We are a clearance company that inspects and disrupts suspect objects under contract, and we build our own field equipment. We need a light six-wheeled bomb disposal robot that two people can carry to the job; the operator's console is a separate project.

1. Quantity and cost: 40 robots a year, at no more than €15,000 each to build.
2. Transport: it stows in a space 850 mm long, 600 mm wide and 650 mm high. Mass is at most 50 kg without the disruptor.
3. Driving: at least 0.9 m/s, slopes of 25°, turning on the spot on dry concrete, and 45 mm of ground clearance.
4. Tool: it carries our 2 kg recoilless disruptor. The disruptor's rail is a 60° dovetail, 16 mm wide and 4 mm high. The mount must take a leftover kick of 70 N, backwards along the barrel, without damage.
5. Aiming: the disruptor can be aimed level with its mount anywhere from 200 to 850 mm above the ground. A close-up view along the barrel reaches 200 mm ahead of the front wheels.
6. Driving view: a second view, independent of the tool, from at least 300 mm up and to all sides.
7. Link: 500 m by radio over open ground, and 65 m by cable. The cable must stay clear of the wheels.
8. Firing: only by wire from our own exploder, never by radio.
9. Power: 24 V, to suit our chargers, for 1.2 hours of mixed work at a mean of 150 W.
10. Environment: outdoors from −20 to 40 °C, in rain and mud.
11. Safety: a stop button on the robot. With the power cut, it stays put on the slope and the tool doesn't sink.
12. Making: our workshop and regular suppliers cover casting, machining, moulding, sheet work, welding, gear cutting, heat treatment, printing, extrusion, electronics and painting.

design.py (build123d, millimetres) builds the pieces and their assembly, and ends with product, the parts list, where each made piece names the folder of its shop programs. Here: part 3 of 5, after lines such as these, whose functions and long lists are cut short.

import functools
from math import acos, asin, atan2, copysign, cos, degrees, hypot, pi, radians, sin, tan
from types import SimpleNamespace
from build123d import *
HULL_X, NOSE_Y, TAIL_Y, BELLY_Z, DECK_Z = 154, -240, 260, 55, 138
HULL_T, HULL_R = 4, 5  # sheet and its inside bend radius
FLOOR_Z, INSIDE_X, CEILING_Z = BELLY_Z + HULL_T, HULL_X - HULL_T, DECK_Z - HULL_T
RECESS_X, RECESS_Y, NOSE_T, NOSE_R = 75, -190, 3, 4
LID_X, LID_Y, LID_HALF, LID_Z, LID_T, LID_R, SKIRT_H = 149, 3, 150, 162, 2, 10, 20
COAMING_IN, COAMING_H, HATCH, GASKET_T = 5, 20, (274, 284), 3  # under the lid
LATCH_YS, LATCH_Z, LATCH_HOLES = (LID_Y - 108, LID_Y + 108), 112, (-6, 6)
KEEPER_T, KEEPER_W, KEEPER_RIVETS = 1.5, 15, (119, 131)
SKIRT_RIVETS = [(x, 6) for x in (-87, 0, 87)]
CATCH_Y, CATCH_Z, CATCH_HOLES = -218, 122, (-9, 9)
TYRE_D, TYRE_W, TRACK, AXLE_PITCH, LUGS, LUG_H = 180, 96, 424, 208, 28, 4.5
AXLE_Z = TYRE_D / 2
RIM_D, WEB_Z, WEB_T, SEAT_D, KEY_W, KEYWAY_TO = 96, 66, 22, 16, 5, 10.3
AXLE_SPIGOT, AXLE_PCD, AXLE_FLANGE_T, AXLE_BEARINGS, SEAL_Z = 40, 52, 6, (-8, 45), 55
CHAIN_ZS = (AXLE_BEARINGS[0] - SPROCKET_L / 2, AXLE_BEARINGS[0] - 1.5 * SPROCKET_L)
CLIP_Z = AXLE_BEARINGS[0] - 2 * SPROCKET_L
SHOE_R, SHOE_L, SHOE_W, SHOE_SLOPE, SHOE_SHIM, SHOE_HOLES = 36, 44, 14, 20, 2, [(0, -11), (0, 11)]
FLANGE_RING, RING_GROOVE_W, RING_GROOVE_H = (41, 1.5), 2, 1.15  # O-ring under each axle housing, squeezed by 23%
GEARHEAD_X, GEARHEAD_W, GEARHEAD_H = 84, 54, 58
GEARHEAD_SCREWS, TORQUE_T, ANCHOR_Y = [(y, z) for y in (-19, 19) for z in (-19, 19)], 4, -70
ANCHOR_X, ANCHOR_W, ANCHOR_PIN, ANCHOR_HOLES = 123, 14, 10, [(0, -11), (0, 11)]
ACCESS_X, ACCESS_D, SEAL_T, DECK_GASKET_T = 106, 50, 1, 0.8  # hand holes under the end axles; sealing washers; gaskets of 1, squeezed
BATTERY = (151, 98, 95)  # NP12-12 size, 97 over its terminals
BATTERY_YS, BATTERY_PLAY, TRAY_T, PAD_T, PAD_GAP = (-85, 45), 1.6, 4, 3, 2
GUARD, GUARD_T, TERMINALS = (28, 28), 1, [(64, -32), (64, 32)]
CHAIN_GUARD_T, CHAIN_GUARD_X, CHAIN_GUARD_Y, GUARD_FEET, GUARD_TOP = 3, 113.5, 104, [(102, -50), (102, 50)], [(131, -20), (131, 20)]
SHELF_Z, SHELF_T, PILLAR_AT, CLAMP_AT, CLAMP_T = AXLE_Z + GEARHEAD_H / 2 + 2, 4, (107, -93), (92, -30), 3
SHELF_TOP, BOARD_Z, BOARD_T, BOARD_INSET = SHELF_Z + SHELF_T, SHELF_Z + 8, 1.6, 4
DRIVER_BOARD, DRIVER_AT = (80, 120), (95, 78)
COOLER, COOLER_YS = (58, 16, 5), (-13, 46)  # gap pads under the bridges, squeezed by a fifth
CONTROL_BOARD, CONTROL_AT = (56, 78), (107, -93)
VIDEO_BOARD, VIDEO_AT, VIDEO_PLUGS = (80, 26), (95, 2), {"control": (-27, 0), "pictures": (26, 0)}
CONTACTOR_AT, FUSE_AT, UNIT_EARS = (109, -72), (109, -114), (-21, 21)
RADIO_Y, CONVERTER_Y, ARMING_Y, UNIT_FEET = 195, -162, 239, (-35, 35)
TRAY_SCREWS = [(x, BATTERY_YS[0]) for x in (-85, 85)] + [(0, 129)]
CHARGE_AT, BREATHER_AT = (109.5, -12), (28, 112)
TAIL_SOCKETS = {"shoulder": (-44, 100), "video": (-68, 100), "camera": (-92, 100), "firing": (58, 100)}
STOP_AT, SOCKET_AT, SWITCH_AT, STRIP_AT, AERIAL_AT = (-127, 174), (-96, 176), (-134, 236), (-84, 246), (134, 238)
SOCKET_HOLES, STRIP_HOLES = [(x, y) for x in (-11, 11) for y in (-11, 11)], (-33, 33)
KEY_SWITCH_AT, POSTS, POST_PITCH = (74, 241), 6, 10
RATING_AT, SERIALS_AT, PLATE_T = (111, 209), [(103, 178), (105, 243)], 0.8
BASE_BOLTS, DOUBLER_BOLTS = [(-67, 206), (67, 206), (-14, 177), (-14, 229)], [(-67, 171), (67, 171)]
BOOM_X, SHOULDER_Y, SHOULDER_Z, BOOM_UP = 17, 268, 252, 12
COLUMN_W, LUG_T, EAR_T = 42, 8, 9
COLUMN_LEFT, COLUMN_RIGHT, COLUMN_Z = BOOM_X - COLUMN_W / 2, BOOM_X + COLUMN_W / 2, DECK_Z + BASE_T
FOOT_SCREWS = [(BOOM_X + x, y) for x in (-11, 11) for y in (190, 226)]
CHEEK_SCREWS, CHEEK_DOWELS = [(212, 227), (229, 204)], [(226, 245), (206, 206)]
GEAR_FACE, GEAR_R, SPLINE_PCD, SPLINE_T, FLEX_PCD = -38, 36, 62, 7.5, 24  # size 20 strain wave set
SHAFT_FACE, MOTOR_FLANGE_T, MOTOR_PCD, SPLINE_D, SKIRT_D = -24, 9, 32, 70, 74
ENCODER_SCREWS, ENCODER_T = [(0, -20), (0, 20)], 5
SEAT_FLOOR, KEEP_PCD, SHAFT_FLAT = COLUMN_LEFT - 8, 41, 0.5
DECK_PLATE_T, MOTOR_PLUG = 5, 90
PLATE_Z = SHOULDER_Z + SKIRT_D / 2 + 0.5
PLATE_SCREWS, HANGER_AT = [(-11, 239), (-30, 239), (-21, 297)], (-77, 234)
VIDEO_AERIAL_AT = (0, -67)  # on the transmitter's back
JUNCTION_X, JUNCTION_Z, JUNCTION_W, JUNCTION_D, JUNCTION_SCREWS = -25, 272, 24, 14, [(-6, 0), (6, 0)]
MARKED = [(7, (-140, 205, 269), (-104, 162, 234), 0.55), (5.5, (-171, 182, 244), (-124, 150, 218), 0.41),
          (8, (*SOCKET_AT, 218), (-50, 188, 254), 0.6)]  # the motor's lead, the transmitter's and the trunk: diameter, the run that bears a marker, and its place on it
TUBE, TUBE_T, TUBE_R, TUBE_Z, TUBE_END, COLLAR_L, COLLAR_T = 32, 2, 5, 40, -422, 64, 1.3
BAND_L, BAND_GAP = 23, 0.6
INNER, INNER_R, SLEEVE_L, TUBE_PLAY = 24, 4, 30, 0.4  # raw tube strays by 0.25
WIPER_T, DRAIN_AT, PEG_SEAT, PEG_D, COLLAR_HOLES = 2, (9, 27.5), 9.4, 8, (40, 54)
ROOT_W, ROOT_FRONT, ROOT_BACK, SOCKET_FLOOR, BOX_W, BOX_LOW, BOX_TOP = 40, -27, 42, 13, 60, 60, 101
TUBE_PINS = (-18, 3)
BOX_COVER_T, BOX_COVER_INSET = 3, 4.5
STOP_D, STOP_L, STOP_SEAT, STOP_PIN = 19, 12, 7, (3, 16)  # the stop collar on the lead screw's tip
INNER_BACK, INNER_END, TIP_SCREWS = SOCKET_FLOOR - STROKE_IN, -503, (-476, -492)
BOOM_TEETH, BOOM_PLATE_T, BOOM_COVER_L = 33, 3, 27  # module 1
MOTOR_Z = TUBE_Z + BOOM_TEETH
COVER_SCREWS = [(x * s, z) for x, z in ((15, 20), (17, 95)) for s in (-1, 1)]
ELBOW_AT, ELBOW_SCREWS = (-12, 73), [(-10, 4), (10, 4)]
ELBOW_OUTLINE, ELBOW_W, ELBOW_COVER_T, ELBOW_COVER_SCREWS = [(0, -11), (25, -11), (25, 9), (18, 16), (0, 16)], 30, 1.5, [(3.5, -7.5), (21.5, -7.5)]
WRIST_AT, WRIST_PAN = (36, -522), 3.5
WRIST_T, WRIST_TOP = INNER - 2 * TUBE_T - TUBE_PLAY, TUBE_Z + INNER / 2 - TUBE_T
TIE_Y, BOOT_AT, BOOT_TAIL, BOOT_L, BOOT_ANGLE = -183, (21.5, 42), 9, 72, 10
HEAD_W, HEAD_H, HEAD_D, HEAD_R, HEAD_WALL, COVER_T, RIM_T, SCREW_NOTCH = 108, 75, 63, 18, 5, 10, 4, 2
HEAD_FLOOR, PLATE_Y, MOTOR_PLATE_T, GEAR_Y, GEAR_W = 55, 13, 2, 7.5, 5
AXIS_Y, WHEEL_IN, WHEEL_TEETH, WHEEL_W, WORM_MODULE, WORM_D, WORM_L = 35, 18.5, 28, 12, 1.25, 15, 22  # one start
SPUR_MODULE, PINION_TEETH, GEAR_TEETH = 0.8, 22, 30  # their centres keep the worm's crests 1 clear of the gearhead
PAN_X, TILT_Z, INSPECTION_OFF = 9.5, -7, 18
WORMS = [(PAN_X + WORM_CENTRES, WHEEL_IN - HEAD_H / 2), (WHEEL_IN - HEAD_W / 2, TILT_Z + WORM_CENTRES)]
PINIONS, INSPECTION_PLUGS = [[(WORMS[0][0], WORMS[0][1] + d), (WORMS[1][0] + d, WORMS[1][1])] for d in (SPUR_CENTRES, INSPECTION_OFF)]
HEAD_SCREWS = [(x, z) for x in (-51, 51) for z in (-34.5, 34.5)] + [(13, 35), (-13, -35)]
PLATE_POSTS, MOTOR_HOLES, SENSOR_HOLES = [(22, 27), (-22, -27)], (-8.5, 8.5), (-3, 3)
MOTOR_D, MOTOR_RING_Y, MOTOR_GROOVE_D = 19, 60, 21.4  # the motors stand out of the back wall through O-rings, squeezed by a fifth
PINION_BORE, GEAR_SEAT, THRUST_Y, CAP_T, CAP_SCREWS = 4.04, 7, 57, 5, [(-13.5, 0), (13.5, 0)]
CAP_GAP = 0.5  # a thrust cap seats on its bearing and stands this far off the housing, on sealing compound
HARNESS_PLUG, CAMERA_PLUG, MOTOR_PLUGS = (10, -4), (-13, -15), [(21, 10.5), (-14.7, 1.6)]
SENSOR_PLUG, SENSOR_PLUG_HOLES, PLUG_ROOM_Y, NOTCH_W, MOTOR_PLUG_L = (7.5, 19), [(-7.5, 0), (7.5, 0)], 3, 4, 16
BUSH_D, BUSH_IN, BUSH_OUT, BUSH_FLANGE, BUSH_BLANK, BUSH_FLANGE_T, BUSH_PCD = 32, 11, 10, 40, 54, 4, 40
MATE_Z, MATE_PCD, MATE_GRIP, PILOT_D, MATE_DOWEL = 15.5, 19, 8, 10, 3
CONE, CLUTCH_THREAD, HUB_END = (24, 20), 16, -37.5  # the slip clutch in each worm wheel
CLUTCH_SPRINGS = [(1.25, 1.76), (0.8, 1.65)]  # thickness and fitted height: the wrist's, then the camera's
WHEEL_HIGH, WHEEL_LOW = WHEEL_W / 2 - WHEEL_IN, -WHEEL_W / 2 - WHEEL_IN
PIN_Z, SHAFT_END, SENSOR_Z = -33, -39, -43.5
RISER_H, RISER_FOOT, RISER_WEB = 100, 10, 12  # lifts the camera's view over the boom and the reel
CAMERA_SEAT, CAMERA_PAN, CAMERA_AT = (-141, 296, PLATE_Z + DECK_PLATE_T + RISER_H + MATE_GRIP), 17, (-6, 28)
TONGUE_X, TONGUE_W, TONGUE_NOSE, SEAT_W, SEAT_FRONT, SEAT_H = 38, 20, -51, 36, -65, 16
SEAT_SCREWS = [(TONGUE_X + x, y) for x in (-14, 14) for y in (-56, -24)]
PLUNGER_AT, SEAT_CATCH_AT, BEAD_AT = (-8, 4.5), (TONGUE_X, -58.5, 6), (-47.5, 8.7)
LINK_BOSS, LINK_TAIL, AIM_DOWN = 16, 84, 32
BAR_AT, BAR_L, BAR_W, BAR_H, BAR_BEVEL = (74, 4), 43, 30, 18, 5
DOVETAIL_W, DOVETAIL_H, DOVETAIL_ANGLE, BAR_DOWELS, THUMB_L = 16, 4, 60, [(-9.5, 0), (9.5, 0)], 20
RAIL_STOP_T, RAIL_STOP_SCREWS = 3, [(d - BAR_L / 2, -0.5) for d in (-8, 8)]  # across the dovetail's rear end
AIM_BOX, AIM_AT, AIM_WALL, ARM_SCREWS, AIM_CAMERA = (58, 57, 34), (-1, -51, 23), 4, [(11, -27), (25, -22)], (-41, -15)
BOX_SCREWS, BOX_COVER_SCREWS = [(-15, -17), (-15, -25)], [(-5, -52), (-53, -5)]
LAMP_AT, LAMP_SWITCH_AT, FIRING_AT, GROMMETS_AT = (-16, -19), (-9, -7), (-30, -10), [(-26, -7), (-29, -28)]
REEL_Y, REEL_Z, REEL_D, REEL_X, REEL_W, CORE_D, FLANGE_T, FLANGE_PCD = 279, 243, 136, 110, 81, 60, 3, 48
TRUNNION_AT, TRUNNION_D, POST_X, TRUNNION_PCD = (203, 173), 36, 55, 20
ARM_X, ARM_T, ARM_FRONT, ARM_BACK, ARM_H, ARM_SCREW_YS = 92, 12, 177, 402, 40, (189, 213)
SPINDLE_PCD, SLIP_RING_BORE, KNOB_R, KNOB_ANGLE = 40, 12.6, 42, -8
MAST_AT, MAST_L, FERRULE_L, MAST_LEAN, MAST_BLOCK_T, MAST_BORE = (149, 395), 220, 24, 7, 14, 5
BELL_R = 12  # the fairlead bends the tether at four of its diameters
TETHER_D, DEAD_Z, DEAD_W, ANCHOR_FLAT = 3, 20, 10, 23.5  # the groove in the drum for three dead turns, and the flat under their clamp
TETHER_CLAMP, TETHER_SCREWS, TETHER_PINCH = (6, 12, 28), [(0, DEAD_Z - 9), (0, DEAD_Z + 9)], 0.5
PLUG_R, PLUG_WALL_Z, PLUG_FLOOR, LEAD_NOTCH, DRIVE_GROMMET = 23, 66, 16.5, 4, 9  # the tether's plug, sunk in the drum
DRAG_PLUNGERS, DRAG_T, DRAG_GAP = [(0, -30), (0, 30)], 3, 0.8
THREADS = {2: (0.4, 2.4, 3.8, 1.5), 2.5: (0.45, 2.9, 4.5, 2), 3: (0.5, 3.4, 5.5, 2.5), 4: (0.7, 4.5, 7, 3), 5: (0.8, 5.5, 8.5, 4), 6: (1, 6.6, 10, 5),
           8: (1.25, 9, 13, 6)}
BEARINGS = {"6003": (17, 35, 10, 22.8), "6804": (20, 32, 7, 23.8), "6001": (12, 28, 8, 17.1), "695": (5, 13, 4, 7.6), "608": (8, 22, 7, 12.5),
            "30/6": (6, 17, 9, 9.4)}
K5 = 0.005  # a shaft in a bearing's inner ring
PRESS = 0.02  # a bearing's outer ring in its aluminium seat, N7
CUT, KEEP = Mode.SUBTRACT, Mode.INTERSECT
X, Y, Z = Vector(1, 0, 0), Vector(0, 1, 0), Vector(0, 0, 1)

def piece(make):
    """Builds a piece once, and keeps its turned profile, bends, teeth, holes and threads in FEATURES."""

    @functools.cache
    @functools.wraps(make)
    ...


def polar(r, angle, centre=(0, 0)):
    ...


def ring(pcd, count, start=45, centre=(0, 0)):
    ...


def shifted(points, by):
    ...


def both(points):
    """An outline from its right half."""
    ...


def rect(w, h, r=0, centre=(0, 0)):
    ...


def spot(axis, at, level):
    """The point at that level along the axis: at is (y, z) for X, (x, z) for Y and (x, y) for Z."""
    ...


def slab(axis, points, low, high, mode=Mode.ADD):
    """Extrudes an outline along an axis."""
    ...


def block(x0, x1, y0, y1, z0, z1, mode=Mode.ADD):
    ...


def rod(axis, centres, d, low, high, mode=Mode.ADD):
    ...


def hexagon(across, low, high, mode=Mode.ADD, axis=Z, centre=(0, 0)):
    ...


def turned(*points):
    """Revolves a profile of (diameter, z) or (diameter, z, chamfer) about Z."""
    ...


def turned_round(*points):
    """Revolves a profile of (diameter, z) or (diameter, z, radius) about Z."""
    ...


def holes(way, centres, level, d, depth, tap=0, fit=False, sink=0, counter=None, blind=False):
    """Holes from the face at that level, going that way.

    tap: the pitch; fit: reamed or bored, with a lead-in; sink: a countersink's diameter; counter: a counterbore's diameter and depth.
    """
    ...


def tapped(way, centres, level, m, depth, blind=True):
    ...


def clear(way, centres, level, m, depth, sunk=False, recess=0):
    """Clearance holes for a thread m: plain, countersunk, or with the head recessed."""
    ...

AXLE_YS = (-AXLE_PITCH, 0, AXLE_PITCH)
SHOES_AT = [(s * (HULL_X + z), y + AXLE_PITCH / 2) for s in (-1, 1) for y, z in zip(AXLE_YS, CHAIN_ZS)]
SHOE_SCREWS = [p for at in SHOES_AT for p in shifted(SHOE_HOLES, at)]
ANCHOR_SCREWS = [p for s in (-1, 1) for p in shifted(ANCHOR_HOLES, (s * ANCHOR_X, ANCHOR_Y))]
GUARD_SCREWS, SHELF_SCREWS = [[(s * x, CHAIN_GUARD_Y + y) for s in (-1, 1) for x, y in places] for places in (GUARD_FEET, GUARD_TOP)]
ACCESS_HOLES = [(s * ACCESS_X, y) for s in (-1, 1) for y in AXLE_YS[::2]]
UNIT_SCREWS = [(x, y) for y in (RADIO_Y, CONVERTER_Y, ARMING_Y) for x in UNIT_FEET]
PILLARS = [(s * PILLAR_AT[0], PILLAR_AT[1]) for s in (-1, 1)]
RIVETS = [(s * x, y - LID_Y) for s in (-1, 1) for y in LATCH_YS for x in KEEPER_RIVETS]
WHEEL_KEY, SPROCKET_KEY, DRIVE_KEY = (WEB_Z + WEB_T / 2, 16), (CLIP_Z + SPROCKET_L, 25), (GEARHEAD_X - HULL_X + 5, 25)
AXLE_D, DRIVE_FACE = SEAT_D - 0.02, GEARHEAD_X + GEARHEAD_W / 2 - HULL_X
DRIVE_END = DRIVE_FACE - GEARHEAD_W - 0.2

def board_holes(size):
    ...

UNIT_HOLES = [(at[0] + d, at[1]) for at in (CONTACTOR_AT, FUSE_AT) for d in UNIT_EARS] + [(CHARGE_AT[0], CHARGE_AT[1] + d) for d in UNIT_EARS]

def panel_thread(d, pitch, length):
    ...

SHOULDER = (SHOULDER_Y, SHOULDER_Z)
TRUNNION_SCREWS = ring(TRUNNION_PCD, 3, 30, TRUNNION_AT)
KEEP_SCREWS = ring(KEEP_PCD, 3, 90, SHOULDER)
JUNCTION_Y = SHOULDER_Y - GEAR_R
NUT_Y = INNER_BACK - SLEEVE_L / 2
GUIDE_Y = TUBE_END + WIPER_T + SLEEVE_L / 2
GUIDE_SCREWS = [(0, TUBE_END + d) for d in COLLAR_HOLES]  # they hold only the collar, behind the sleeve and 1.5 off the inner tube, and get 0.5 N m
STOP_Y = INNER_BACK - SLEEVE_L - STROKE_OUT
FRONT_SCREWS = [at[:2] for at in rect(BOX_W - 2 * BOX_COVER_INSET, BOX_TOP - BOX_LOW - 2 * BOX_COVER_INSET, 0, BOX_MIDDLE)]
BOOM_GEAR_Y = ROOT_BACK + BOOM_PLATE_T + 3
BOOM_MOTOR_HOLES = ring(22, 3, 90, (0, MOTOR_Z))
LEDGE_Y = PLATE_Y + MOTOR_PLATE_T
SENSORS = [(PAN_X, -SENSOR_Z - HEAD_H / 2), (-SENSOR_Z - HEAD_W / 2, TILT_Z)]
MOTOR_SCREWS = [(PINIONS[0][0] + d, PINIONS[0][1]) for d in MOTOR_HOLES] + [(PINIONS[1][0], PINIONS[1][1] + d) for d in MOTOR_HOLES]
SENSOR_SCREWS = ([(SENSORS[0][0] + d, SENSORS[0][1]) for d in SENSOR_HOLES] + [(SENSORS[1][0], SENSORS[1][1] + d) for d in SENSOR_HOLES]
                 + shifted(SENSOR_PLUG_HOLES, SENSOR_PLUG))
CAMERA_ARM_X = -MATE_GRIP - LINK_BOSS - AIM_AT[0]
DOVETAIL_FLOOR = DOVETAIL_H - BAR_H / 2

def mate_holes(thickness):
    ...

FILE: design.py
@piece
def make_camera():
    """It looks along +z."""
    with BuildPart() as p:
        turned((0, -47), (8, -47), (10, -43), (20, -43, 1), (20, 44, 0.5), (16, 44), (16, 42), (0, 42))
    return p.part


@piece
def make_lamp():
    with BuildPart() as p:
        turned((0, -14), (18, -14), (18, 0), (21, 0), (21, 2), (16, 2), (16, 1), (0, 1))
    return p.part


@piece
def make_lamp_switch():
    """Drawn as one piece"""
    with BuildPart() as p:
        hexagon(8, 0, 2.5)
        turned((0, 2.5), (3, 2.5), (3, 5), (5.5, 8), (5.5, 17, 2), (0, 17))
        panel_thread(6, 0.75, 10)
    return p.part


@piece
def make_grommet():
    with BuildPart() as p:
        turned((3.1, -AIM_WALL - 1), (7, -AIM_WALL - 1), (7, -AIM_WALL), (6, -AIM_WALL), (6, 0), (8, 0), (8, 1.5, 0.6), (3.1, 1.5))
    return p.part


@piece
def make_firing_socket():
    with BuildPart() as p:
        turned((0, 0), (6.5, 0), (6.5, 7, 0.5), (3, 7), (3, 2), (0, 2))
        panel_thread(5, 0.8, 6)
    return p.part


@piece
def make_camera_holder():
    with BuildPart() as p:
        rod(Y, CAMERA_AT, 25, -28, 28)
        block(-MATE_GRIP, 0, -14, 14, -14, CAMERA_AT[1] - 9)
        fillet([e for e in p.edges().filter_by(Axis.Y) if abs(e.length - 28) < 0.1 and 14 < e.center().Z < 19], 6.2)
        holes(Y, CAMERA_AT, -28, 20.1, 56)
        mate_holes(MATE_GRIP)
        tapped(X, (20, CAMERA_AT[1]), CAMERA_AT[0] - 12.5, 2.5, 3, False)
    return p.part


# ---------------------------------------------------------------- Reel and mast

ARM_LOW, ARM_TOP = REEL_Z - ARM_H / 2, REEL_Z + ARM_H / 2
ARM_SCREWS_FRONT = [(y, REEL_Z) for y in ARM_SCREW_YS]
ARM_SCREWS_BACK = [(MAST_AT[1], REEL_Z + d) for d in (-11, 11)]
CORE_X = REEL_X + FLANGE_T
REEL_BEARINGS = (CORE_X, CORE_X + REEL_W - 14)


@piece
def make_trunnion():
    with BuildPart() as p:
        turned((0, 0), (TRUNNION_D, 0, 0.5), (TRUNNION_D, POST_X - COLUMN_RIGHT, 0.5), (0, POST_X - COLUMN_RIGHT))
        clear(Z, ring(TRUNNION_PCD, 3, 0), 0, 5, POST_X - COLUMN_RIGHT)
    return p.part


@piece
def make_reel_post():
    with BuildPart() as p:
        slab(Y, [(POST_X, COLUMN_Z + 7), (POST_X + 8, COLUMN_Z + 7), (POST_X + 8, ARM_LOW + 2, 9), (ARM_X, ARM_LOW + 2), (ARM_X, ARM_TOP), (POST_X, ARM_TOP, 2)],
             ARM_FRONT, ARM_FRONT + 48)
        clear(-X, TRUNNION_SCREWS, POST_X + 8, 5, 8, sunk=True)
        tapped(-X, ARM_SCREWS_FRONT, ARM_X, 6, 15)
    return p.part


@piece
def make_reel_arm():
    with BuildPart() as p:
        slab(X, [(ARM_FRONT, ARM_LOW - 4, 3), (REEL_Y - 40, ARM_LOW - 4, 20), (REEL_Y - 14, ARM_LOW - 9, 20), (REEL_Y + 14, ARM_LOW - 9, 20),
                 (REEL_Y + 40, ARM_LOW - 4, 20), (ARM_BACK, ARM_LOW - 4, 3), (ARM_BACK, ARM_TOP, 2), (ARM_FRONT, ARM_TOP, 2)], ARM_X, ARM_X + ARM_T)
        holes(X, (REEL_Y, REEL_Z), ARM_X, 24, ARM_T, fit=True)
        tapped(X, ring(SPINDLE_PCD, 3, 270, (REEL_Y, REEL_Z)), ARM_X, 4, ARM_T, False)
        tapped(X, [(REEL_Y + y, REEL_Z) for _, y in DRAG_PLUNGERS], ARM_X, 6, ARM_T, False)
        clear(-X, ARM_SCREWS_FRONT, ARM_X + ARM_T, 6, ARM_T, sunk=True)
        clear(X, ARM_SCREWS_BACK, ARM_X, 5, ARM_T, sunk=True)
    return p.part


@piece
def make_reel_spindle():
    """z is the robot's x; the slip ring sits in its bore."""
    with BuildPart() as p:
        groove, head = REEL_BEARINGS[1] + 7, ARM_X - 8
        turned((SLIP_RING_BORE, head, 0.4), (50, head, 1), (50, ARM_X), (23.97, ARM_X), (23.97, CORE_X, 0.3), (20 + K5, CORE_X), (20 + K5, groove), (19, groove),
               (19, groove + 1.3), (20 + K5, groove + 1.3), (20 + K5, groove + 3.5, 0.6), (SLIP_RING_BORE, groove + 3.5, 0.4))
        clear(Z, ring(SPINDLE_PCD, 3, 180), head, 4, 8, recess=4)
    return p.part


@piece
def make_drag_disc():
    """Slides on the spindle. The pins of two spring plungers stand in its dimples and press it on the drum with 30 N, for a drag of 0.3 N m."""
    with BuildPart() as p:
        rod(Z, (0, 0), 80, 0, DRAG_T)
        rod(Z, (0, 0), 24.3, 0, DRAG_T, CUT)
        holes(Z, DRAG_PLUNGERS, 0, 3, 1.2, blind=True)
    return p.part


@piece
def make_drag_plunger():
    """Drawn as one piece, its pin pressed in by 1 of its 3"""
    with BuildPart() as p:
        panel_thread(6, 1, ARM_T)
        rod(Z, (0, 0), 2.8, -ARM_T - DRAG_GAP - 1.2, -ARM_T)
        hexagon(3, -2.5, 0, CUT)
    return p.part


@piece
def make_drag_felt():
    """Squeezed between the disc and the drum"""
    with BuildPart() as p:
        rod(Z, (0, 0), 78, 0, 2.5)
        rod(Z, (0, 0), 60, 0, 2.5, CUT)
    return p.part


def flatted(d, flat, low, high):
    """A round along Z with a flat toward -x."""
    return Solid.make_cylinder(d / 2, high - low, Plane.XY.offset(low)) - Solid.make_box(d, d, high - low, Plane((-flat - d, -d / 2, low)))

def dead_groove_floor(low, high):
    return flatted(CORE_D - 2 * TETHER_D, ANCHOR_FLAT + TETHER_PINCH - TETHER_D, low, high)


@piece
def make_reel_core():
    """Seats for two 6804 bearings. The tether's pull ends in three dead turns under a clamp; its plug lies slack in the pocket beside them"""
    with BuildPart() as p:
        outer, seat, r = REEL_BEARINGS[1] - CORE_X, BEARINGS["6804"][1] - PRESS, CORE_D / 2
        low, high, groove, half = DEAD_Z - DEAD_W / 2, DEAD_Z + DEAD_W / 2, CORE_D - 2 * TETHER_D, TETHER_CLAMP[2] / 2 + 0.5
        turned((seat, 0, 0.4), (CORE_D, 0, 0.5), (CORE_D, low), (groove, low), (groove, high), (CORE_D, high), (CORE_D, REEL_W, 0.5), (seat, REEL_W, 0.4),
               (seat, outer), (28.5, outer), (28.5, 7), (seat, 7))
        block(-r, -ANCHOR_FLAT, -r, r, DEAD_Z - half, DEAD_Z + half, CUT)
        block(-r, TETHER_D - TETHER_PINCH - ANCHOR_FLAT, -r, r, low, high, CUT)
        slab(X, both([(12, DEAD_Z + half), (12, PLUG_WALL_Z, 4.5)]), -r, -ANCHOR_FLAT, CUT)
        slab(X, both([(12, DEAD_Z + half, 4.5), (12, PLUG_WALL_Z, 4.5)]), -r, -PLUG_FLOOR, CUT)
        slab(Z, rect(16, 5, 2.5, (5.5 - PLUG_R, 0)), REEL_W - LEAD_NOTCH, REEL_W, CUT)
        tapped(Z, ring(FLANGE_PCD, 3, 0), 0, 3, 8)
        tapped(-Z, ring(FLANGE_PCD, 3, 0), REEL_W, 3, 8)
        holes(-Z, (-PLUG_R, 0), REEL_W, 8, REEL_W - PLUG_WALL_Z, tap=1)
        tapped(X, TETHER_SCREWS, -ANCHOR_FLAT, 3, 9.5, False)
    return p.part


@piece
def make_tether_clamp():
    """Round-edged bar that bridges the dead turns and pinches them"""
    with BuildPart() as p:
        t, w, length = TETHER_CLAMP
        slab(Z, rect(t, w, 2.5, (-ANCHOR_FLAT - t / 2, 0)), DEAD_Z - length / 2, DEAD_Z + length / 2)
        clear(X, TETHER_SCREWS, -ANCHOR_FLAT - t, 3, t, sunk=True)
    return p.part


@piece
def make_tether_connector():
    """M8 panel socket with the tether's plug"""
    with BuildPart() as p:
        hexagon(10, 0, 2.5)
        turned((0, 2.5), (10, 2.5), (10, 16), (6, 19), (6, 22), (0, 22))
        panel_thread(8, 1, 6)
    return p.part


@piece
def make_rotor_grommet():
    """Turns the slip ring's rotor with the drum. Drawn free, so that it stands into the rotor"""
    with BuildPart() as p:
        turned((5.7, -1), (DRIVE_GROMMET + 2, -1), (DRIVE_GROMMET + 2, 0), (DRIVE_GROMMET, 0), (DRIVE_GROMMET, FLANGE_T), (DRIVE_GROMMET + 3, FLANGE_T),
               (DRIVE_GROMMET + 3, FLANGE_T + 1, 0.5), (5.7, FLANGE_T + 1))
    return p.part


def reel_flange(bore):
    rod(Z, (0, 0), REEL_D, 0, FLANGE_T)
    rod(Z, (0, 0), bore, 0, FLANGE_T, CUT)
    clear(-Z, ring(FLANGE_PCD, 3, 0), FLANGE_T, 3, FLANGE_T, sunk=True)


@piece
def make_inner_flange():
    with BuildPart() as p:
        reel_flange(28)
    return p.part


@piece
def make_outer_flange():
    with BuildPart() as p:
        reel_flange(DRIVE_GROMMET)
        clear(Z, polar(KNOB_R, KNOB_ANGLE), 0, 4, FLANGE_T, sunk=True)
    return p.part


@piece
def make_reel_knob():
    with BuildPart() as p:
        turned((0, 0), (20, 0, 0.5), (20, 25, 1.5), (0, 25))
        tapped(Z, (0, 0), 0, 4, 15)
    return p.part


@piece
def make_tether():
    """75 m wound on the drum, with the dead turns under them. The operator reads what is paid out off the wheels' encoders. Drawn as one body"""
    with BuildPart() as p:
        turns, top = 27, REEL_D / 2 - 3.5
        with BuildSketch(Plane.XZ):
            with BuildLine():
                Polyline((top, 0), (CORE_D / 2, 0), (CORE_D / 2, REEL_W), (top, REEL_W))
                for k in range(turns):
                    ThreePointArc((top, REEL_W * k / turns), (top + 1.2, REEL_W * (k + 0.5) / turns), (top, REEL_W * (k + 1) / turns))
            make_face()
        revolve(axis=Axis.Z)
        low, high = DEAD_Z - 1.5 * TETHER_D, DEAD_Z + 1.5 * TETHER_D
        add(flatted(CORE_D + 1, ANCHOR_FLAT + TETHER_PINCH, low, high) - dead_groove_floor(low, high))
    return p.part


@piece
def make_slip_ring():
    with BuildPart() as p:
        turned((0, -8), (24, -8, 1.5), (24, 0), (12.5, 0), (12.5, 34), (6.2, 34), (6.2, 4), (0, 4))
    return p.part


@piece
def make_slip_ring_rotor():
    with BuildPart() as p:
        rod(Z, (0, 0), 6, 4.1, CORE_X + REEL_W + FLANGE_T - ARM_X + 9)
    return p.part


@piece
def make_mast_block():
    with BuildPart() as p:
        (x, y), left = MAST_AT, ARM_X + ARM_T
        front, back = y - MAST_BLOCK_T / 2, y + MAST_BLOCK_T / 2
        slab(Y, [(left, ARM_LOW - 4), (x + 11, ARM_LOW - 4, 3), (x + 11, ARM_TOP, 2), (left, ARM_TOP)], front, back)
        block(x - 2, x + 2, front, front + 2, ARM_LOW - 4, ARM_TOP, CUT)
        holes(-Z, MAST_AT, ARM_TOP, 8.1, ARM_H + 4)
        tapped(X, ARM_SCREWS_BACK, left, 5, 10)
        tapped(-X, (y, ARM_TOP - 16), x + 11, 4, 8, False)
    return p.part


@piece
def make_fairlead():
    """A bell mouth under the mast block, over which the tether turns up from the drum"""
    with BuildPart() as p:
        rim, low = MAST_BORE + 2 * BELL_R + 9, -BELL_R - 1
        turned_round((MAST_BORE, low, BELL_R), (rim, low, 4), (rim, 0), (8, 0), (8, 13), (7, 13.5), (MAST_BORE, 13.5))
    return p.part


@piece
def make_mast_foot():
    with BuildPart() as p:
        turned((MAST_BORE, -30, 0.4), (8, -30, 0.5), (8, 0), (12, 0), (12, 26), (MAST_BORE, 26))
    return p.part


@piece
def make_mast():
    """A close-wound spring that leads the tether clear of the wheels and bows toward its pull. It is drawn stiff, leaning from its foot"""
    with BuildPart() as p:
        with BuildSketch(Plane.XZ):
            with BuildLine():
                Spline(*[(5.6 + 0.3 * (z % 4 == 2), z) for z in range(0, MAST_L + 1, 2)])
                Polyline((5.6, 0), (MAST_BORE / 2, 0), (MAST_BORE / 2, MAST_L), (5.6, MAST_L))
            make_face()
        revolve(axis=Axis.Z)
    return p.part


@piece
def make_mast_tip():
    with BuildPart() as p:
        turned_round((MAST_BORE, 0), (12.5, 0), (12.5, 14, 20), (9, 30, 0.5), (7, 30, 0.4), (MAST_BORE, 27, 12))
    return p.part


# ---------------------------------------------------------------- Standard parts


@piece
def make_screw(standard, m, length):
    with BuildPart() as p:
        pitch, _, head, key = THREADS[m]
        shank = [(0, -length), (m, -length, 0.6 * pitch)]
        if standard == "ISO4762":
            turned(*shank, (m, 0), (head, 0), (head, m, m / 10), (0, m))
            hexagon(key, 0.45 * m, m, CUT)
        elif standard == "ISO7380":
            turned(*shank, (m, 0), (1.9 * m, 0), (1.9 * m, 0.08 * m), (1.5 * m, 0.36 * m), (0.8 * m, 0.55 * m), (0, 0.55 * m))
            hexagon(0.62 * m, 0.2 * m, m, CUT)
        elif standard == "ISO10642":
            turned(*shank, (m, -0.62 * m), (2.24 * m, 0), (0, 0))
            hexagon(0.62 * m, -0.4 * m, 0, CUT)
        elif standard == "ISO4026":
            turned(*shank, (m, 0), (0, 0))
            hexagon(m / 2, -0.4 * m, 0, CUT)
        else:
            turned(*shank, (m, 0), (0, 0))
            hexagon(head, 0, {6: 4, 8: 5.3}[m])
    return p.part


@piece
def make_ring(bore, outside, length):
    with BuildPart() as p:
        turned((bore, 0), (outside, 0), (outside, length), (bore, length))
    return p.part


def make_inner_ring(name):
    bore, _, width, over = BEARINGS[name]
    return make_ring(bore, over, width)


def make_outer_ring(name):
    _, outside, width, over = BEARINGS[name]
    return make_bearing_shell(over + 0.05, outside, width)


@piece
def make_bearing_shell(bore, outside, width):
    """An outer ring with its seals, which stand back from the faces."""
    with BuildPart() as p:
        land = outside - 0.55 * (outside - bore)
        turned((bore, 0.3), (land, 0.3), (land, 0), (outside, 0), (outside, width), (land, width), (land, width - 0.3), (bore, width - 0.3))
    return p.part


@piece
def make_dowel(d, length):
    with BuildPart() as p:
        turned((0, 0), (d, 0, d / 10), (d, length, d / 10), (0, length))
    return p.part


@piece
def make_pull_dowel(d, length, m):
    with BuildPart() as p:
        turned((0, 0), (d, 0, d / 10), (d, length, d / 10), (0, length))
        tapped(Z, (0, 0), 0, m, d)
    return p.part


@piece
def make_spring_pin(d, length):
    """As it sits in its hole; free, it is 0.5 larger."""
    with BuildPart() as p:
        turned((0.6 * d, 0), (d, 0, d / 10), (d, length, d / 10), (0.6 * d, length))
        block(0, d, -0.1, 0.1, 0, length, CUT)
    return p.part


@piece
def make_o_ring(bore, cord):
    """Drawn free, so that it stands into what squeezes it."""
    with BuildPart() as p:
        Torus((bore + cord) / 2, cord / 2)
    return p.part


@piece
def make_clinch_nut():
    with BuildPart() as p:
        turned((5, -0.9), (6.4, -0.9), (6.4, 0), (8.7, 0), (8.7, 2), (5, 2))
    return p.part


@piece
def make_rivet(grip):
    """As set."""
    with BuildPart() as p:
        turned((0, -grip - 1.8), (3.2, -grip - 1.3), (5.2, -grip), (3, -grip), (3, 0), (5.2, 0), (3.2, 1.3), (0, 1.8))
    return p.part


@piece
def make_clip(groove, outside, thickness, gap):
    with BuildPart() as p:
        turned((groove, 0), (outside, 0), (outside, thickness), (groove, thickness))
        block(0, outside, -gap / 2, gap / 2, 0, thickness, CUT)
    return p.part


# ---------------------------------------------------------------- Places


def on(axis, at, level, x_dir=None):
    """A frame whose z points along the axis."""
    return Location(Plane(spot(axis, at, level), x_dir=x_dir, z_dir=axis))


def all_on(axis, centres, level, frame=Location()):
    return [frame * on(axis, c, level) for c in centres]


def lifted(frames, z, turn=0):
    return [f * Pos(0, 0, z) * Rot(0, 0, turn) for f in frames]


SIDES = (-1, 1)
AXLES = [on(X * s, (y, AXLE_Z), s * HULL_X, Z) for s in SIDES for y in AXLE_YS]
MIDDLE, ENDS = (1, 4), (0, 2, 3, 5)
SPROCKETS = [(k, z) for k in range(6) for z in (CHAIN_ZS[:1], CHAIN_ZS, CHAIN_ZS[1:])[k % 3]]
LID = Pos(0, LID_Y, LID_Z)
BATTERIES = [Pos(0, y, FLOOR_Z) * Rot(0, 0, a) for y, a in zip(BATTERY_YS, (0, 90))]
TORQUE_ARMS = [Pos(s * (GEARHEAD_X + GEARHEAD_W / 2), 0, AXLE_Z) * Rot(0, 90 - 90 * s, 0) for s in SIDES]
DRIVEN, UNDER_SEALS = [AXLES[k] for k in MIDDLE], BELLY_Z - SEAL_T
LATCHES = [Pos(s * HULL_X, y, LATCH_Z) * Rot(0, 0, 90 - 90 * s) for s in SIDES for y in LATCH_YS]
CATCHES = [Pos(s * RECESS_X, CATCH_Y, CATCH_Z) * Rot(0, 0, 90 + 90 * s) for s in SIDES]
BOARDS = [((s * at[0], at[1]), size) for s, at, size in ((-1, DRIVER_AT, DRIVER_BOARD), (1, DRIVER_AT, DRIVER_BOARD), (-1, CONTROL_AT, CONTROL_BOARD),
                                                         (-1, VIDEO_AT, VIDEO_BOARD))]
BOARD_SCREWS = [p for at, size in BOARDS for p in shifted(board_holes(size), at)]

BOOM = Pos(BOOM_X, SHOULDER_Y, SHOULDER_Z) * Rot(-BOOM_UP, 0, 0)
MOTOR_FACE = GEAR_FACE - SPLINE_T - MOTOR_FLANGE_T
FLEX = BOOM * on(-X, (0, 0), SHAFT_FACE - BOOM_X, Z)
SPLINE = on(-X, SHOULDER, GEAR_FACE, Z)
ENCODER = on(X, SHOULDER, COLUMN_RIGHT + EAR_T, Y)
BOOM_MOTOR = BOOM * on(-Y, (0, MOTOR_Z), ROOT_BACK, Z)
BOOM_GEARS = [BOOM * on(Y, (0, z), BOOM_GEAR_Y, Z) for z in (TUBE_Z, MOTOR_Z)]
ELBOW = BOOM * Pos(BOX_W / 2, *ELBOW_AT)
BOOT = BOOM * Pos(0, TIE_Y, 0) * on(Y, BOOT_AT, 0, X) * Rot(0, BOOT_ANGLE, 0)
MARKERS = [Location(Plane(Vector(a) + (Vector(b) - a) * share, z_dir=Vector(b) - a)) for _, a, b, share in MARKED]
BRACKET = Pos(*CAMERA_SEAT[:2], PLATE_Z + DECK_PLATE_T + RISER_H)

# Heads: the wrist's, then the camera's. Their four drives: wrist pan, wrist tilt, camera pan, camera tilt
SEATS, PANS = [BOOM * Pos(*WRIST_AT, WRIST_TOP), Pos(*CAMERA_SEAT)], (WRIST_PAN, CAMERA_PAN)
HEADS = [seat * Rot(0, 0, pan) * Pos(-PAN_X, -AXIS_Y, HEAD_H / 2 + MATE_Z) for seat, pan in zip(SEATS, PANS)]
BUSHES = [f for h in HEADS for f in (h * on(-Z, (PAN_X, AXIS_Y), -HEAD_H / 2, X), h * on(-X, (AXIS_Y, TILT_Z), -HEAD_W / 2, Z))]
TURNS = (WRIST_PAN, 0, CAMERA_PAN, 0)
OUTPUTS = [f * Rot(0, 0, a) for f, a in zip(BUSHES, TURNS)]
CLUTCH_NUTS = [f * Pos(0, 0, WHEEL_LOW - CLUTCH_SPRINGS[k // 2][1]) for k, f in enumerate(OUTPUTS)]
WORM_AXES = [HEADS[k // 2] * on(Y, WORMS[k % 2], AXIS_Y, (-X, -Z)[k % 2]) * Rot(0, 0, WHEEL_TEETH * TURNS[k]) for k in range(4)]
HEAD_MOTORS = [HEADS[k // 2] * on(Y, PINIONS[k % 2], LEDGE_Y, (Z, X)[k % 2]) for k in range(4)]
HEAD_ROTORS = [f * Rot(0, 0, -a * WHEEL_TEETH * GEAR_TEETH / PINION_TEETH) for f, a in zip(HEAD_MOTORS, TURNS)]
THRUST_CAPS = [HEADS[k // 2] * on(Y, WORMS[k % 2], HEAD_D + CAP_GAP, (X, Z)[k % 2]) for k in range(4)]
LINK, HOLDER = [h * Pos(-HEAD_W / 2 - MATE_Z, AXIS_Y, TILT_Z) for h in HEADS]
AIM = LINK * Rot(AIM_DOWN, 0, 0) * Pos(*AIM_AT)
BAR = LINK * Pos(-MATE_GRIP, *BAR_AT) * Rot(AIM_DOWN, 0, 0)
REEL = on(X, (REEL_Y, REEL_Z), 0, Z)
CORE = REEL * Pos(0, 0, CORE_X)
REEL_FACES = [on(-X, (REEL_Y, REEL_Z), CORE_X, Z), REEL * Pos(0, 0, CORE_X + REEL_W)]
KNOB = REEL_FACES[1] * Pos(*polar(KNOB_R, KNOB_ANGLE), FLANGE_T)
MAST = Pos(*MAST_AT, ARM_TOP + 26.6) * Rot(0, MAST_LEAN, 0)

AXLE_BEARINGS_AT = [f * Pos(0, 0, z) for f in AXLES for z in AXLE_BEARINGS]
SHOULDER_BEARINGS_AT = [on(X, SHOULDER, x) for x in (SEAT_FLOOR, COLUMN_RIGHT)]
LEAD_BEARINGS_AT = [BOOM * on(Y, (0, TUBE_Z), ROOT_BACK - d) for d in (14, 7)]
OUTPUT_BEARINGS_AT = [f * Pos(0, 0, z) for f in BUSHES for z in (-BUSH_IN, BUSH_OUT - BEARINGS["6001"][2])]
WORM_BEARINGS_AT, THRUST_BEARINGS_AT = lifted(WORM_AXES, GEAR_Y - 4.5 - AXIS_Y), lifted(WORM_AXES, THRUST_Y - AXIS_Y)
REEL_BEARINGS_AT = [REEL * Pos(0, 0, x) for x in REEL_BEARINGS]

AT = {
    "Hull shell": [Location()],
    "Hull floor": [Location()],
    "Nose wall": [Location()],
    "Coaming": [Pos(0, LID_Y, DECK_Z) * Rot(0, 0, a) for a in (0, 180)],
    "Lid": [LID],
    "Lid skirt": [LID * Pos(0, 0, -LID_T - SKIRT_H) * Rot(0, 0, a) for a in (0, 180)],
    "Lid bead": [LID],
    "Lid gasket": lifted([LID], -LID_T - GASKET_T),
    "Terminal guard": [LID * Rot(0, 0, a) * Pos(0, -LID_Y, -LID_T - FLOOR_Z) * f * Pos(*at) for a in (0, 180) for f in BATTERIES for at in TERMINALS],
    "Keeper": [Pos(0, y, LID_Z) * Rot(0, 0, 90 - 90 * s) for s in SIDES for y in LATCH_YS],
    "Keeper rivet": all_on(Z, RIVETS, KEEPER_T, LID),
    "Skirt rivet": [at for a in (0, 180) for at in all_on(Y, SKIRT_RIVETS, LID_HALF, LID * Pos(0, 0, -LID_T - SKIRT_H) * Rot(0, 0, a))],
    "Latch": LATCHES,
    "Latch screw, thread lock": [a for f in LATCHES for a in all_on(X, [(d, 0) for d in LATCH_HOLES], 2, f)],
    "Nose catch": CATCHES,
    "Catch screw, thread lock": [a for f in CATCHES for a in all_on(X, [(d, 0) for d in CATCH_HOLES], 2, f)],
    "Deck doubler": [Pos(0, 0, CEILING_Z)],
    "Doubler bolt, thread lock": all_on(Z, DOUBLER_BOLTS, DECK_Z),
    "Rating plate": [Pos(*RATING_AT, DECK_Z)],
    "Serial plate": [Pos(*at, DECK_Z) for at in SERIALS_AT],
    "Axle nut": [a for f in AXLES for a in all_on(-Z, ring(AXLE_PCD, 4), -HULL_T, f)],
    "Axle housing": AXLES,
    "Housing ring": lifted(AXLES, RING_GROOVE_H / 2),
    "Axle housing screw, thread lock": [a for f in AXLES for a in all_on(Z, ring(AXLE_PCD, 4), AXLE_FLANGE_T, f)],
    "Axle bearing inner": AXLE_BEARINGS_AT,
    "Axle bearing outer": AXLE_BEARINGS_AT,
    "Axle seal": lifted(AXLES, SEAL_Z + 1),
    "End axle": [AXLES[k] for k in ENDS],
    "Middle axle": DRIVEN,
    "Wheel key": lifted(AXLES, WHEEL_KEY[0]),
    "Sprocket key": lifted(AXLES, SPROCKET_KEY[0]) + lifted(DRIVEN, DRIVE_KEY[0]),
    "Sprocket": [AXLES[k] * Pos(0, 0, z) for k, z in SPROCKETS],
    "Sprocket spacer": [AXLES[k] * Pos(0, 0, CHAIN_ZS[k % 3 == 0]) for k in ENDS],
    "Axle clip": [AXLES[k] * Pos(0, 0, CLIP_Z - 1.3) for k in ENDS],
    "Chain": [on(X, (y, AXLE_Z), s * (HULL_X + z), -Z) for s in SIDES for y, z in zip(AXLE_YS, CHAIN_ZS)],
    "Chain shoe": [Pos(*at, FLOOR_Z + SHOE_SHIM) for at in SHOES_AT],
    "Shoe shim": [Pos(*at, FLOOR_Z) for at in SHOES_AT],
    "Shoe screw, nylon patch": all_on(-Z, SHOE_SCREWS, UNDER_SEALS),
    "Rim": AXLES,
    "Tyre": [on(-X, (y, AXLE_Z), s * TRACK / 2, Z) for s in SIDES for y in AXLE_YS],
    "Wheel washer": lifted(AXLES, WEB_Z + WEB_T),
    "Wheel bolt, thread lock": lifted(AXLES, WEB_Z + WEB_T + 2),
    "Drive gearmotor": [Pos(s * GEARHEAD_X, 0, AXLE_Z) for s in SIDES],
    "Drive output": lifted(DRIVEN, GEARHEAD_X - HULL_X),
    "Drive spacer": lifted(DRIVEN, DRIVE_FACE),
    "Drive washer": lifted(DRIVEN, DRIVE_END - 2),
    "Drive bolt, thread lock": [f * on(-Z, (0, 0), DRIVE_END - 2) for f in DRIVEN],
    "Torque arm": TORQUE_ARMS,
    "Gearmotor screw, thread lock": [a for f in TORQUE_ARMS for a in all_on(X, GEARHEAD_SCREWS, TORQUE_T, f)],
    "Anchor": [Pos(s * ANCHOR_X, ANCHOR_Y, FLOOR_Z) for s in SIDES],
    "Anchor pin": [on(X * -s, (ANCHOR_Y, AXLE_Z), s * (ANCHOR_X + ANCHOR_W / 2)) for s in SIDES],
    "Anchor screw, thread lock": all_on(-Z, ANCHOR_SCREWS, UNDER_SEALS),
    "Chain guard": [Pos(0, CHAIN_GUARD_Y, 0) * Rot(0, 0, 90 - 90 * s) for s in SIDES],
    "Guard screw, thread lock": all_on(-Z, GUARD_SCREWS, UNDER_SEALS),
    "Belly washer M5": all_on(-Z, SHOE_SCREWS + ANCHOR_SCREWS, BELLY_Z),
    "Belly washer M4": all_on(-Z, GUARD_SCREWS + UNIT_SCREWS + PILLARS, BELLY_Z),
    "Floor plug": all_on(-Z, ACCESS_HOLES, BELLY_Z),
    "Battery tray": [Pos(0, 0, FLOOR_Z)],
    "Tray screw, thread lock": all_on(Z, TRAY_SCREWS, FLOOR_Z + TRAY_T),
    "Battery": BATTERIES,
    "Battery clamp": [Location()],
    "Battery pad": [Pos(0, 0, FLOOR_Z + BATTERY[2] + PAD_GAP)],
    "Clamp screw, thread lock": all_on(Z, [(s * CLAMP_AT[0], CLAMP_AT[1]) for s in SIDES], SHELF_TOP + CLAMP_T),
    "Shelf": [Pos(0, 0, SHELF_Z + SHELF_T / 2) * Rot(0, a, 0) for a in (180, 0)],
    "Shelf screw, thread lock": all_on(Z, SHELF_SCREWS, SHELF_TOP),
    "Pillar": [Pos(*p, FLOOR_Z) for p in PILLARS],
    "Pillar screw, thread lock": all_on(-Z, PILLARS, UNDER_SEALS) + all_on(Z, PILLARS, SHELF_TOP),
    "Board standoff": all_on(Z, BOARD_SCREWS, SHELF_Z),
    "Thermal pad": [Pos(at[0], at[1] + y, (SHELF_TOP + BOARD_Z - COOLER[2]) / 2) for at, _ in BOARDS[:2] for y in COOLER_YS],
    "Driver board": [Pos(*at, BOARD_Z) for at, _ in BOARDS[:2]],
    "Control board": [Pos(*BOARDS[2][0], BOARD_Z)],
    "Video board": [Pos(*BOARDS[3][0], BOARD_Z)],
    "Board screw, thread lock": all_on(Z, BOARD_SCREWS, BOARD_Z + BOARD_T),
    "Contactor": [Pos(*CONTACTOR_AT, SHELF_TOP)],
    "Fuse holder": [Pos(*FUSE_AT, SHELF_TOP)],
    "Unit screw, thread lock": all_on(Z, UNIT_HOLES, SHELF_TOP + 3),
    "Radio modem": [Pos(0, RADIO_Y, FLOOR_Z)],
    "Converter": [Pos(0, CONVERTER_Y, FLOOR_Z)],
    "Arming relay": [Pos(0, ARMING_Y, FLOOR_Z)],
    "Floor screw, thread lock": all_on(-Z, UNIT_SCREWS, UNDER_SEALS),
    "Stop button body": [Pos(*STOP_AT, DECK_Z)],
    "Stop button": [Pos(*STOP_AT, DECK_Z)],
    "Main switch": [Pos(*SWITCH_AT, DECK_Z)],
    "Key switch": [Pos(*KEY_SWITCH_AT, DECK_Z)],
    "Aerial socket": [Pos(*AERIAL_AT, DECK_Z)],
    "Aerial": [Pos(*AERIAL_AT, DECK_Z)],
    "Deck connector": [Pos(*SOCKET_AT, DECK_Z + DECK_GASKET_T)],
    "Connector gasket": [Pos(*SOCKET_AT, DECK_Z + DECK_GASKET_T / 2)],
    "Connector screw, thread lock": all_on(Z, shifted(SOCKET_HOLES, SOCKET_AT), DECK_Z + DECK_GASKET_T + 2),
    "Terminal strip": [Pos(*STRIP_AT, DECK_Z + DECK_GASKET_T)],
    "Strip gasket": [Pos(*STRIP_AT, DECK_Z + DECK_GASKET_T / 2)],
    "Strip screw, thread lock": all_on(Z, [(STRIP_AT[0] + d, STRIP_AT[1]) for d in STRIP_HOLES], DECK_Z + DECK_GASKET_T + 4),
    "Charging socket": [Pos(*CHARGE_AT, SHELF_TOP) * Rot(0, 0, 90)],
    "Breather": [on(Y, BREATHER_AT, TAIL_Y)],
    "Tail connector": all_on(Y, list(TAIL_SOCKETS.values())[:3], TAIL_Y),
    "Firing connector": [on(Y, TAIL_SOCKETS["firing"], TAIL_Y)],
    "Pedestal base": [Pos(0, 0, DECK_Z)],
    "Base bolt, thread lock": all_on(Z, BASE_BOLTS, COLUMN_Z),
    "Column": [Location()],
    "Column screw, thread lock": all_on(-Z, FOOT_SCREWS, DECK_Z) + all_on(-X, CHEEK_SCREWS, COLUMN_LEFT - LUG_T) + all_on(X, CHEEK_SCREWS, COLUMN_RIGHT + EAR_T),
    "Column dowel": all_on(X, CHEEK_DOWELS, BOOM_X - 27.5),
    "Gear housing": [Location()],
    "Shoulder ear": [Location()],
    "Shoulder bearing inner": SHOULDER_BEARINGS_AT,
    "Shoulder bearing outer": SHOULDER_BEARINGS_AT,
    "Bearing washer": all_on(-X, KEEP_SCREWS, SEAT_FLOOR),
    "Bearing screw, thread lock": all_on(-X, KEEP_SCREWS, SEAT_FLOOR - 1),
    "Shoulder shim": [on(X, SHOULDER, SEAT_FLOOR + 7)],
    "Shoulder shaft": [BOOM * on(X, (0, 0), SHAFT_FACE - BOOM_X, Z)],
    "Shoulder pin": [BOOM * Pos(0, 0, -23)],
    "Shoulder magnet": [BOOM * on(X, (0, 0), COLUMN_W / 2 + 5.5)],
    "Shoulder encoder": [ENCODER],
    "Encoder screw, thread lock": all_on(Z, ENCODER_SCREWS, ENCODER_T, ENCODER),
    "Flexspline": [FLEX],
    "Circular spline": [SPLINE],
    "Wave generator": [SPLINE],
    "Hub key": [SPLINE],
    "Hub washer": lifted([SPLINE], -1),
    "Hub screw, thread lock": [SPLINE * on(-Z, (0, 0), -1)],
    "Flexspline screw, thread lock": all_on(Z, ring(FLEX_PCD, 6, 0), 5, FLEX),
    "Motor flange": [on(-X, SHOULDER, GEAR_FACE - SPLINE_T, Z)],
    "Spline screw, thread lock": all_on(-X, ring(SPLINE_PCD, 8, 22.5, SHOULDER), MOTOR_FACE),
    "Shoulder gearmotor": [on(-X, SHOULDER, MOTOR_FACE, Z)],
    "Shoulder motor shaft": [SPLINE],
    "Shoulder motor screw, thread lock": all_on(X, ring(MOTOR_PCD, 4, 45, SHOULDER), MOTOR_FACE + 5),
    "Junction box": [Pos(JUNCTION_X, JUNCTION_Y, JUNCTION_Z)],
    "Junction screw, thread lock": all_on(-Y, shifted(JUNCTION_SCREWS, (JUNCTION_X, JUNCTION_Z)), JUNCTION_Y - JUNCTION_D),
    "Junction grommet": [Pos(JUNCTION_X, JUNCTION_Y, JUNCTION_Z)],
    "Camera plate": [Pos(0, 0, PLATE_Z)],
    "Plate screw, thread lock": all_on(Z, PLATE_SCREWS + [HANGER_AT], PLATE_Z + DECK_PLATE_T),
    "Video transmitter": [Pos(*HANGER_AT, PLATE_Z)],
    "Video aerial": [Pos(*HANGER_AT, PLATE_Z) * on(Y, VIDEO_AERIAL_AT, 6, -Z)],
    "Camera riser": [BRACKET],
    "Head bracket": [BRACKET],
    "Head foot": [BRACKET],
    "Bracket screw, thread lock": [a for drop in (0, RISER_H) for a in all_on(-Z, SEAT_SCREWS, -DECK_PLATE_T - drop, BRACKET)],
    "Bracket catch": [BRACKET * Pos(*SEAT_CATCH_AT)],

    "Bracket catch screw, thread lock": [BRACKET * Pos(*SEAT_CATCH_AT) * Pos(0, 1.5, 2)],
    "Index plunger": [BRACKET * on(X, PLUNGER_AT, TONGUE_X + SEAT_W / 2)],
    "Boom root": [BOOM],
    "Motor box cover": [BOOM * Pos(0, ROOT_FRONT, 0)],
    "Motor box screw, thread lock": all_on(-Y, FRONT_SCREWS, ROOT_FRONT - BOX_COVER_T, BOOM),
    "Outer tube": [BOOM],
    "Tube pin": [BOOM * on(X * s, (y, TUBE_Z), s * (TUBE / 2 - 1.8)) for s in SIDES for y in TUBE_PINS],
    "Collar": [BOOM],
    "Collar band": [BOOM * Pos(0, TUBE_END + COLLAR_L + BAND_GAP, 0)],
    "Guide screw, thread lock": all_on(-Z, GUIDE_SCREWS, TUBE_Z - TUBE / 2 - 1.5, BOOM),
    "Inner tube": [BOOM],
    "Guide sleeve": [BOOM * Pos(0, y, TUBE_Z) for y in (NUT_Y, GUIDE_Y)],
    "Guide peg": [BOOM * on(X * s, (GUIDE_Y, TUBE_Z), s * (TUBE / 2 - TUBE_T - TUBE_PLAY / 2)) for s in SIDES],
    "Tube wiper": [BOOM * Pos(0, TUBE_END, TUBE_Z)],
    "Lead screw": [BOOM * on(Y, (0, TUBE_Z), 0, Z)],
    "Stop collar": [BOOM * on(Y, (0, TUBE_Z), STOP_Y - STOP_L / 2, Z)],
    "Stop collar pin": [BOOM * on(X, (STOP_Y - STOP_L / 2, TUBE_Z), -STOP_PIN[1] / 2)],
    "Lead nut": [BOOM * Pos(0, NUT_Y, TUBE_Z)],
    "Nut screw, thread lock": [BOOM * on(X * s, (NUT_Y, TUBE_Z), s * PEG_SEAT) for s in SIDES],
    "Lead bearing inner": LEAD_BEARINGS_AT,
    "Lead bearing outer": LEAD_BEARINGS_AT,
    "Gear spacer": [BOOM * on(Y, (0, TUBE_Z), ROOT_BACK)],
    "Boom gear": BOOM_GEARS,
    "Gear screw, thread lock": [f * on(Y, (0, 12), 9 - SHAFT_FLAT) for f in BOOM_GEARS],
    "Lead washer": lifted(BOOM_GEARS[:1], 16),
    "Lead end screw, thread lock": lifted(BOOM_GEARS[:1], 17),
    "Boom gearmotor": [BOOM_MOTOR],
    "Boom motor shaft": lifted([BOOM_MOTOR], 0, 180),
    "Boom motor plate": [BOOM * Pos(0, ROOT_BACK, 0)],
    "Boom motor screw, thread lock": all_on(Y, BOOM_MOTOR_HOLES, ROOT_BACK + BOOM_PLATE_T, BOOM),
    "Boom gear cover": [BOOM * Pos(0, ROOT_BACK + BOOM_PLATE_T, 0)],
    "Gear cover screw, thread lock": all_on(Y, COVER_SCREWS, ROOT_BACK + BOOM_PLATE_T + BOOM_COVER_L - 5, BOOM),
    "Connector elbow": [ELBOW],
    "Elbow screw, thread lock": all_on(X, ELBOW_SCREWS, 14, ELBOW),
    "Elbow cover": [ELBOW * Pos(0, -ELBOW_W / 2, 0)],
    "Elbow cover screw, thread lock": all_on(-Y, ELBOW_COVER_SCREWS, -ELBOW_W / 2 - ELBOW_COVER_T, ELBOW),
    "Round connector": [a for h in HEADS for a in all_on(Y, (HARNESS_PLUG, CAMERA_PLUG), HEAD_D, h)] + [ELBOW * on(-Z, (14, 0), -11)],
    "Cable tie": [BOOM * Pos(0, TIE_Y, 0)],
    "Harness splice": [BOOT],
    "Motor lead marker": MARKERS[:1],
    "Video lead marker": MARKERS[1:2],
    "Trunk marker": MARKERS[2:],
    "Wrist bracket": [BOOM],
    "Tip screw, thread lock": all_on(Z, [(0, y) for y in TIP_SCREWS], TUBE_Z + INNER / 2, BOOM),
    "Head housing": HEADS,
    "Head cover": HEADS,
    "Head cover screw, thread lock": [a for h in HEADS for a in all_on(-Y, HEAD_SCREWS, SCREW_NOTCH, h)],
    "Thrust plug": [a for h in HEADS for a in all_on(Y, WORMS, 0, h)],
    "Inspection plug": [a for h in HEADS for a in all_on(Y, INSPECTION_PLUGS, 0, h)],
    "Motor plate": [h * Pos(0, PLATE_Y, 0) for h in HEADS],
    "Motor plate screw, thread lock": [a for h in HEADS for a in all_on(-Y, PLATE_POSTS, PLATE_Y, h)],
    "Wrist gearmotor": HEAD_MOTORS[:2],
    "Wrist motor shaft": HEAD_ROTORS[:2],
    "Camera gearmotor": HEAD_MOTORS[2:],
    "Camera motor shaft": HEAD_ROTORS[2:],
    "Motor ring": lifted(HEAD_MOTORS, MOTOR_RING_Y - LEDGE_Y),
    "Motor connector": [a for h in HEADS for a in all_on(Y, MOTOR_PLUGS, HEAD_D, h)],
    "Encoder connector": [h * on(Y, SENSOR_PLUG, LEDGE_Y, X) for h in HEADS],
    "Angle encoder": [HEADS[k // 2] * on(Y, SENSORS[k % 2], LEDGE_Y, (X, Z)[k % 2]) for k in range(4)],
    "Motor screw, thread lock": [a for h in HEADS for a in all_on(-Y, MOTOR_SCREWS + SENSOR_SCREWS, PLATE_Y, h)],
    "Pinion": lifted(HEAD_ROTORS, GEAR_Y - LEDGE_Y),
    "Spur gear": lifted(WORM_AXES, GEAR_Y - AXIS_Y),
    "Worm": WORM_AXES,
    "Worm bearing inner": WORM_BEARINGS_AT,
    "Worm bearing outer": WORM_BEARINGS_AT,
    "Thrust bearing inner": THRUST_BEARINGS_AT,
    "Thrust bearing outer": THRUST_BEARINGS_AT,
    "Worm washer": lifted(THRUST_BEARINGS_AT, BEARINGS["30/6"][2]),
    "Worm end screw, thread lock": lifted(THRUST_BEARINGS_AT, BEARINGS["30/6"][2] + 0.8),
    "Thrust cap": THRUST_CAPS,
    "Thrust cap screw, thread lock": [a for f in THRUST_CAPS for a in all_on(Z, CAP_SCREWS, CAP_T, f)],
    "Worm wheel": OUTPUTS,
    "Clutch hub": OUTPUTS,
    "Clutch disc spring": CLUTCH_NUTS[:2],
    "Camera disc spring": CLUTCH_NUTS[2:],
    "Clutch nut, thread lock": CLUTCH_NUTS,
    "Wheel pin": [f * on(Y, (0, PIN_Z), -CLUTCH_THREAD / 2) for f in OUTPUTS],
    "Output bush": BUSHES,
    "Bush screw, thread lock": [a for f in BUSHES for a in all_on(Z, ring(BUSH_PCD, 4), BUSH_FLANGE_T, f)],
    "Output bearing inner": OUTPUT_BEARINGS_AT,
    "Output bearing outer": OUTPUT_BEARINGS_AT,
    "Output shaft": OUTPUTS,
    "Encoder magnet": lifted(OUTPUTS, SHAFT_END),
    "Flange dowel": [f * Pos(MATE_PCD / 2, 0, BUSH_OUT + 1) for f in OUTPUTS],
    "Flange screw, thread lock": [a for f in OUTPUTS for a in all_on(Z, ring(MATE_PCD, 4), MATE_Z + MATE_GRIP, f)],
    "Tool link": [LINK],
    "Tool bar": [BAR],
    "Bar dowel": all_on(-X, BAR_DOWELS, MATE_GRIP, BAR),
    "Rail stop": [BAR],
    "Rail stop screw, thread lock": all_on(Y, RAIL_STOP_SCREWS, BAR_W / 2 + RAIL_STOP_T, BAR),
    "Thumb screw": [LINK * on(X, BAR_AT, 0, Z), BAR * Pos(-BAR_L / 2, 0, DOVETAIL_FLOOR + THUMB_L)],
    "Camera arm": [AIM],
    "Arm screw, thread lock": all_on(-X, ARM_SCREWS, CAMERA_ARM_X + 4, AIM),
    "Camera box": [AIM],
    "Box screw, thread lock": all_on(-Y, BOX_SCREWS, -AIM_WALL, AIM),
    "Camera box cover": [AIM * Pos(0, 0, -AIM_BOX[2])],
    "Box cover screw, thread lock": all_on(-Z, BOX_COVER_SCREWS, -AIM_BOX[2] - 2, AIM),
    "Camera": [AIM * on(-Y, AIM_CAMERA, -21), HOLDER * on(-Y, CAMERA_AT, 0)],
    "Lamp": [AIM * on(-Y, LAMP_AT, -AIM_BOX[1])],
    "Lamp switch": [AIM * on(Y, LAMP_SWITCH_AT, 0)],
    "Firing socket": [AIM * on(X, FIRING_AT, 0)],
    "Box grommet": all_on(Y, GROMMETS_AT, 0, AIM),
    "Camera holder": [HOLDER],
    "Camera screw, thread lock": [HOLDER * on(-X, (20, CAMERA_AT[1]), CAMERA_AT[0] - 13)],
    "Trunnion": [on(X, TRUNNION_AT, COLUMN_RIGHT, (0, *polar(1, 30)))],
    "Reel post": [Location()],
    "Trunnion screw, thread lock": all_on(X, TRUNNION_SCREWS, POST_X + 8),
    "Reel arm": [Location()],
    "Reel arm screw, thread lock": all_on(X, ARM_SCREWS_FRONT, ARM_X + ARM_T),
    "Reel spindle": [REEL],
    "Spindle screw, thread lock": all_on(-Z, ring(SPINDLE_PCD, 3, 180), ARM_X - 4, REEL),
    "Drag disc": lifted([REEL], ARM_X + ARM_T + DRAG_GAP),
    "Drag felt": lifted([REEL], ARM_X + ARM_T + DRAG_GAP + DRAG_T),
    "Drag plunger": all_on(-Z, DRAG_PLUNGERS, ARM_X, REEL),
    "Reel bearing inner": REEL_BEARINGS_AT,
    "Reel bearing outer": REEL_BEARINGS_AT,
    "Reel circlip": lifted([REEL], REEL_BEARINGS[1] + 7),
    "Reel core": [CORE],
    "Inner flange": REEL_FACES[:1],
    "Outer flange": REEL_FACES[1:],
    "Reel screw, thread lock": [a for f in REEL_FACES for a in all_on(Z, ring(FLANGE_PCD, 3, 0), FLANGE_T, f)],
    "Reel knob": [KNOB],
    "Knob screw, nylon patch": [KNOB * on(-Z, (0, 0), -FLANGE_T)],
    "Tether": [CORE],
    "Tether clamp": [CORE],
    "Tether clamp screw, thread lock": all_on(-X, TETHER_SCREWS, -ANCHOR_FLAT - TETHER_CLAMP[0], CORE),
    "Tether connector": [CORE * on(-Z, (-PLUG_R, 0), PLUG_WALL_Z, Y)],
    "Rotor grommet": REEL_FACES[1:],
    "Slip ring": lifted([REEL], ARM_X - 8),
    "Slip ring rotor": lifted([REEL], ARM_X - 8),
    "Mast block": [Location()],
